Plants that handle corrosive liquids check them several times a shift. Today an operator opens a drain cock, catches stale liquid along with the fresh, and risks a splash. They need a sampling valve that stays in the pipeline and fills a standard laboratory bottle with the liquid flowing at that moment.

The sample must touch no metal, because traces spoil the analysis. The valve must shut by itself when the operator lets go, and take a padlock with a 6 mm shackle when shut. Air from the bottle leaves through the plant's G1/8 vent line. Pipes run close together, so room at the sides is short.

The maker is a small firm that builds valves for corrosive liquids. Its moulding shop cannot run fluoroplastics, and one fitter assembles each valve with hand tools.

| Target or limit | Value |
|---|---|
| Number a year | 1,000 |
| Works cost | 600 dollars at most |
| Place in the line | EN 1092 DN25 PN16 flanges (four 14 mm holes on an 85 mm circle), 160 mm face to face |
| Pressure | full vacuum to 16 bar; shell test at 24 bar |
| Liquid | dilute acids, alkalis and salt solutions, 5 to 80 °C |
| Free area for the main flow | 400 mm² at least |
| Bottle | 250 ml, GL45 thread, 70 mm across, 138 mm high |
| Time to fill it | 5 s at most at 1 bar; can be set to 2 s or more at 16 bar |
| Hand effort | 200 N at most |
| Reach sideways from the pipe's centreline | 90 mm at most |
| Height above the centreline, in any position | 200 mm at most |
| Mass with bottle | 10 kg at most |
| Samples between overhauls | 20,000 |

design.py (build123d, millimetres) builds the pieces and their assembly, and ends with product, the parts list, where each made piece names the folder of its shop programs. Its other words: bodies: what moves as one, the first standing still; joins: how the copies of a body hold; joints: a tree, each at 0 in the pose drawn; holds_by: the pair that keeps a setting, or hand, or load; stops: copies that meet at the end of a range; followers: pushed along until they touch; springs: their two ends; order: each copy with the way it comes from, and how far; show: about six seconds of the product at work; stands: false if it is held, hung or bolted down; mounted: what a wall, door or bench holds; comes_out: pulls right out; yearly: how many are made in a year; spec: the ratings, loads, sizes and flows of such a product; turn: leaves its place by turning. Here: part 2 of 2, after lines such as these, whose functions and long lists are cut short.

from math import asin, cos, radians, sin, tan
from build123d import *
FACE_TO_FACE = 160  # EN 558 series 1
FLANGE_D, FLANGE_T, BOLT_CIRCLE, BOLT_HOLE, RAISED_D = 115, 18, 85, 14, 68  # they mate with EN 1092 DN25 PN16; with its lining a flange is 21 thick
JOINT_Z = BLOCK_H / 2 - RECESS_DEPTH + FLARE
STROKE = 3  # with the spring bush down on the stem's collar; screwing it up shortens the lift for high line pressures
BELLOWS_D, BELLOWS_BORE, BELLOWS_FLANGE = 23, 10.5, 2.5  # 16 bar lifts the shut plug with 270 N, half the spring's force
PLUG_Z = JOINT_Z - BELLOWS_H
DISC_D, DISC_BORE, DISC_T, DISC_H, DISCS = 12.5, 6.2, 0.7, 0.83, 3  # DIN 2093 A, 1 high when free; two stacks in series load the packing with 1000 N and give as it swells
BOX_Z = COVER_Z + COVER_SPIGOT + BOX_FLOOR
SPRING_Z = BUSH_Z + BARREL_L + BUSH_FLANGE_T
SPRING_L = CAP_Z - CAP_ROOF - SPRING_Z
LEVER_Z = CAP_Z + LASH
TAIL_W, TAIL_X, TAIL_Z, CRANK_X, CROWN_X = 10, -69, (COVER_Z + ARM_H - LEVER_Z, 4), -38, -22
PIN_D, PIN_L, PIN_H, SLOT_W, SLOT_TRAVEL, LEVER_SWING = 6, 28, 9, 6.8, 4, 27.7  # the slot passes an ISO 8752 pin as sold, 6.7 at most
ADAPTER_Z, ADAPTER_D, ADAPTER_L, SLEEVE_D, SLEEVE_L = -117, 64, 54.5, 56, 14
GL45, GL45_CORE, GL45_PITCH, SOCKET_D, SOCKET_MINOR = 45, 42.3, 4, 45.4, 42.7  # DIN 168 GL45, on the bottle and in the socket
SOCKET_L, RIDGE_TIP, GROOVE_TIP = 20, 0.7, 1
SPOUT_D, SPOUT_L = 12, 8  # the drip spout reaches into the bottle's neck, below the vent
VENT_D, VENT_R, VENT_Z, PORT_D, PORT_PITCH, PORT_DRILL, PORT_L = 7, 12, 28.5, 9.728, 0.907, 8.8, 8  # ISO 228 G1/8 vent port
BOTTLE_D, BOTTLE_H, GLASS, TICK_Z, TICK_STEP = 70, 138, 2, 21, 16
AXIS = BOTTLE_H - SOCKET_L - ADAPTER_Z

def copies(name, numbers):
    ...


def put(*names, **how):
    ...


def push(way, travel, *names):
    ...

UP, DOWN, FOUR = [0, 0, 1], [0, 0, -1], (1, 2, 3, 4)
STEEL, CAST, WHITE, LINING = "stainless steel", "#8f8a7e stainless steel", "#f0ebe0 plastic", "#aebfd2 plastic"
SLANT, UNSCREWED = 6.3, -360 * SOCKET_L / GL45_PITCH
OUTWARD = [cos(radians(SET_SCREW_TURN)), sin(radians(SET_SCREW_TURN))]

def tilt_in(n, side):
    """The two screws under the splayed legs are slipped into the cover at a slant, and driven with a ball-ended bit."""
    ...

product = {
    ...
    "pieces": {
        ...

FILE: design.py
        "Band clamp": {"bought": "worm-drive hose clamp 40-64 x 12.7", "material": "stainless steel 304", "finish": STEEL, "grams": 24},
        "Bottle": {"bought": "laboratory bottle 250 ml, GL45, ISO 4796-1", "material": "glass", "finish": "clear", "grams": 190},
    },
    "bodies": {"frame": ["Body-1"], "stem": ["Stem-1", "Plug core-1", "Bellows plug-1", "Spring bush-1", "Set screw-1", "Set screw tip-1", "Lever pin-1"], "lever": ["Lever-1"], "bottle": ["Bottle-1"]},
    "joins": [["Body lining-1", "Body-1", "overmould"], ["Seat lining-1", "Seat plate-1", "overmould"],
              ["Lever pin-1", "Stem-1", "press"], ["Cap bush-1", "Spring cap-1", "press"], ["Band clamp-1", "Bottle adapter-1", "clamp"]],
    "joints": [
        {"name": "lift", "type": "slide", "on": "frame", "moves": "stem", "at": [0, 0, AXIS + BOX_Z], "axis": UP, "range": [0, STROKE]},
        {"name": "lever", "type": "turn-slide", "on": "stem", "moves": "lever", "at": [0, 0, AXIS + LEVER_Z + PIN_H], "axis": [1, 0, 0], "about": [0, 1, 0],
         "range": {"slide": [0, SLOT_TRAVEL], "turn": [0, LEVER_SWING]}, "holds_by": "hand"},
        {"name": "bottle", "type": "screw", "on": "frame", "moves": "bottle", "at": [0, 0, BOTTLE_H], "axis": UP, "pitch": GL45_PITCH,
         "range": [UNSCREWED, 0], "comes_out": True},
    ],
    "followers": [{"joint": "lift", "between": ["Lever-1", "Cap bush-1"], "toward": -1}],
    "stops": [{"joint": "lift", "at": 0, "between": ["Bellows plug-1", "Seat lining-1"]}, {"joint": "lift", "at": STROKE, "between": ["Spring bush-1", "Spring cap-1"]},
              {"joint": "lever.turn", "at": 0, "between": ["Lever-1", "Cover-1"]}, {"joint": "bottle", "at": 0, "between": ["Bottle-1", "Bottle adapter-1"]}],
    "springs": [{"copy": "Spring-1", "from": ["stem", [0, 0, AXIS + SPRING_Z]], "to": ["frame", [0, 0, AXIS + SPRING_Z + SPRING_L]]},
                {"copy": "Bellows plug-1", "from": ["stem", [0, 0, AXIS + PLUG_Z]], "to": ["frame", [0, 0, AXIS + JOINT_Z + BELLOWS_FLANGE]]}],
    "order": [
        put("Body-1"), push(UP, 100, "Body lining-1"),
        {"group": "seat", "steps": [put("Seat plate-1"), push(UP, 100, "Seat lining-1")]},
        push(DOWN, 60, "@seat"),
        push(DOWN, 50, *copies("Plate screw", FOUR)),
        {"group": "cover", "steps": [
            put("Cover-1"), *tilt_in(1, -1), *tilt_in(2, 1),
            *[push(UP, 110, name) for name in ("Guide ring-1", "Packing ring-1", "Packing ring-2", "Thrust ring-1")],
            *[put(f"Gland stud-{n}", path=[[0, 0, 10], [0, side * 40, 0]]) for n, side in ((1, -1), (2, 1))],
            put("Gland follower-1", path=[[0, 0, 19], [0, -80, 0]]),
            *[put(f"Gland {name}-{2 * k + n}", path=[[0, 0, 10], [0, side * 40, 0]])
              for name, count in (("spring", DISCS), ("nut", 1)) for k in range(count) for n, side in ((1, -1), (2, 1))],
            push(UP, 110, "Stem-1"), push(DOWN, 30, "Plug core-1"), push(DOWN, 70, "Bellows plug-1")]},
        push(UP, 110, "@cover"),
        push(UP, 90, *copies("Lock washer", (3, 4))),
        push(UP, 120, *copies("Cover screw", (3, 4))),
        push(UP, 90, "Spring bush-1"),
        put("Set screw-1", "Set screw tip-1", path=[[9 * OUTWARD[0], 9 * OUTWARD[1], 0], [0, -80, 0]]),
        push(UP, 70, "Spring-1"),
        {"group": "cap", "steps": [put("Spring cap-1"), push(UP, 20, "Cap bush-1"), push(DOWN, 35, "Lock nut-1")]},
        push(UP, 70, "@cap"),
        push(UP, 60, "Lever-1"),
        push([0, -1, 0], 50, "Lever pin-1"),
        {"group": "adapter", "steps": [put("Bottle adapter-1"), push(UP, 25, "O-ring-1"), push(UP, 20, "Band clamp-1")]},
        push(DOWN, 30, "@adapter"),
        put("Bottle-1", path=[[0, 0, -SOCKET_L], [0, 0, -10]], lead=GL45_PITCH, at=[0, 0, BOTTLE_H]),
    ],
    "show": [{"move": {"lever.turn": LEVER_SWING}, "seconds": 1.5}, {"move": {"lever.turn": LEVER_SWING / 2}, "seconds": 1}, {"move": {"lever.turn": 0}, "seconds": 0.5},
             {"move": {"bottle": UNSCREWED}, "seconds": 2}, {"move": {"bottle": 0}, "seconds": 1.5}],

    "spec": {
        "size": [None, FACE_TO_FACE, None],
        "mates": [["Body-1", f"PCD {BOLT_CIRCLE}"], ["Bottle adapter-1", "G1/8"]],
        "loads": [{"in": "Body-1", "bar": 16}, {"on": "Lever-1", "newtons": 200, "way": UP, "at": [TAIL_X, 0, AXIS + LEVER_Z]}],
        "work": [{"drive": "lever.turn", "by": "hand", "out": "lift", "travel": STROKE}],
        "flows": [{"of": "process liquid", "bar": 16, "in": [0, -76, AXIS], "out": [0, 76, AXIS], "bore": 20},  # it parts round the bellows in two gaps 12 wide, together larger than the bore
                  {"of": "process liquid", "bar": 16, "in": [0, -76, AXIS], "out": [0, 0, AXIS + ADAPTER_Z + SOCKET_L - SPOUT_L + 1],
                   "open": {"lever.turn": LEVER_SWING, "lift": STROKE}, "shut": {"lever.turn": 0, "lift": 0}},
                  {"of": "air", "bar": 0, "in": [0, 0, AXIS + ADAPTER_Z], "out": [0, ADAPTER_D / 2 - 2, AXIS + ADAPTER_Z + VENT_Z], "bore": 5}],
    },
    "stands": False, "mounted": ["Body-1"],
}
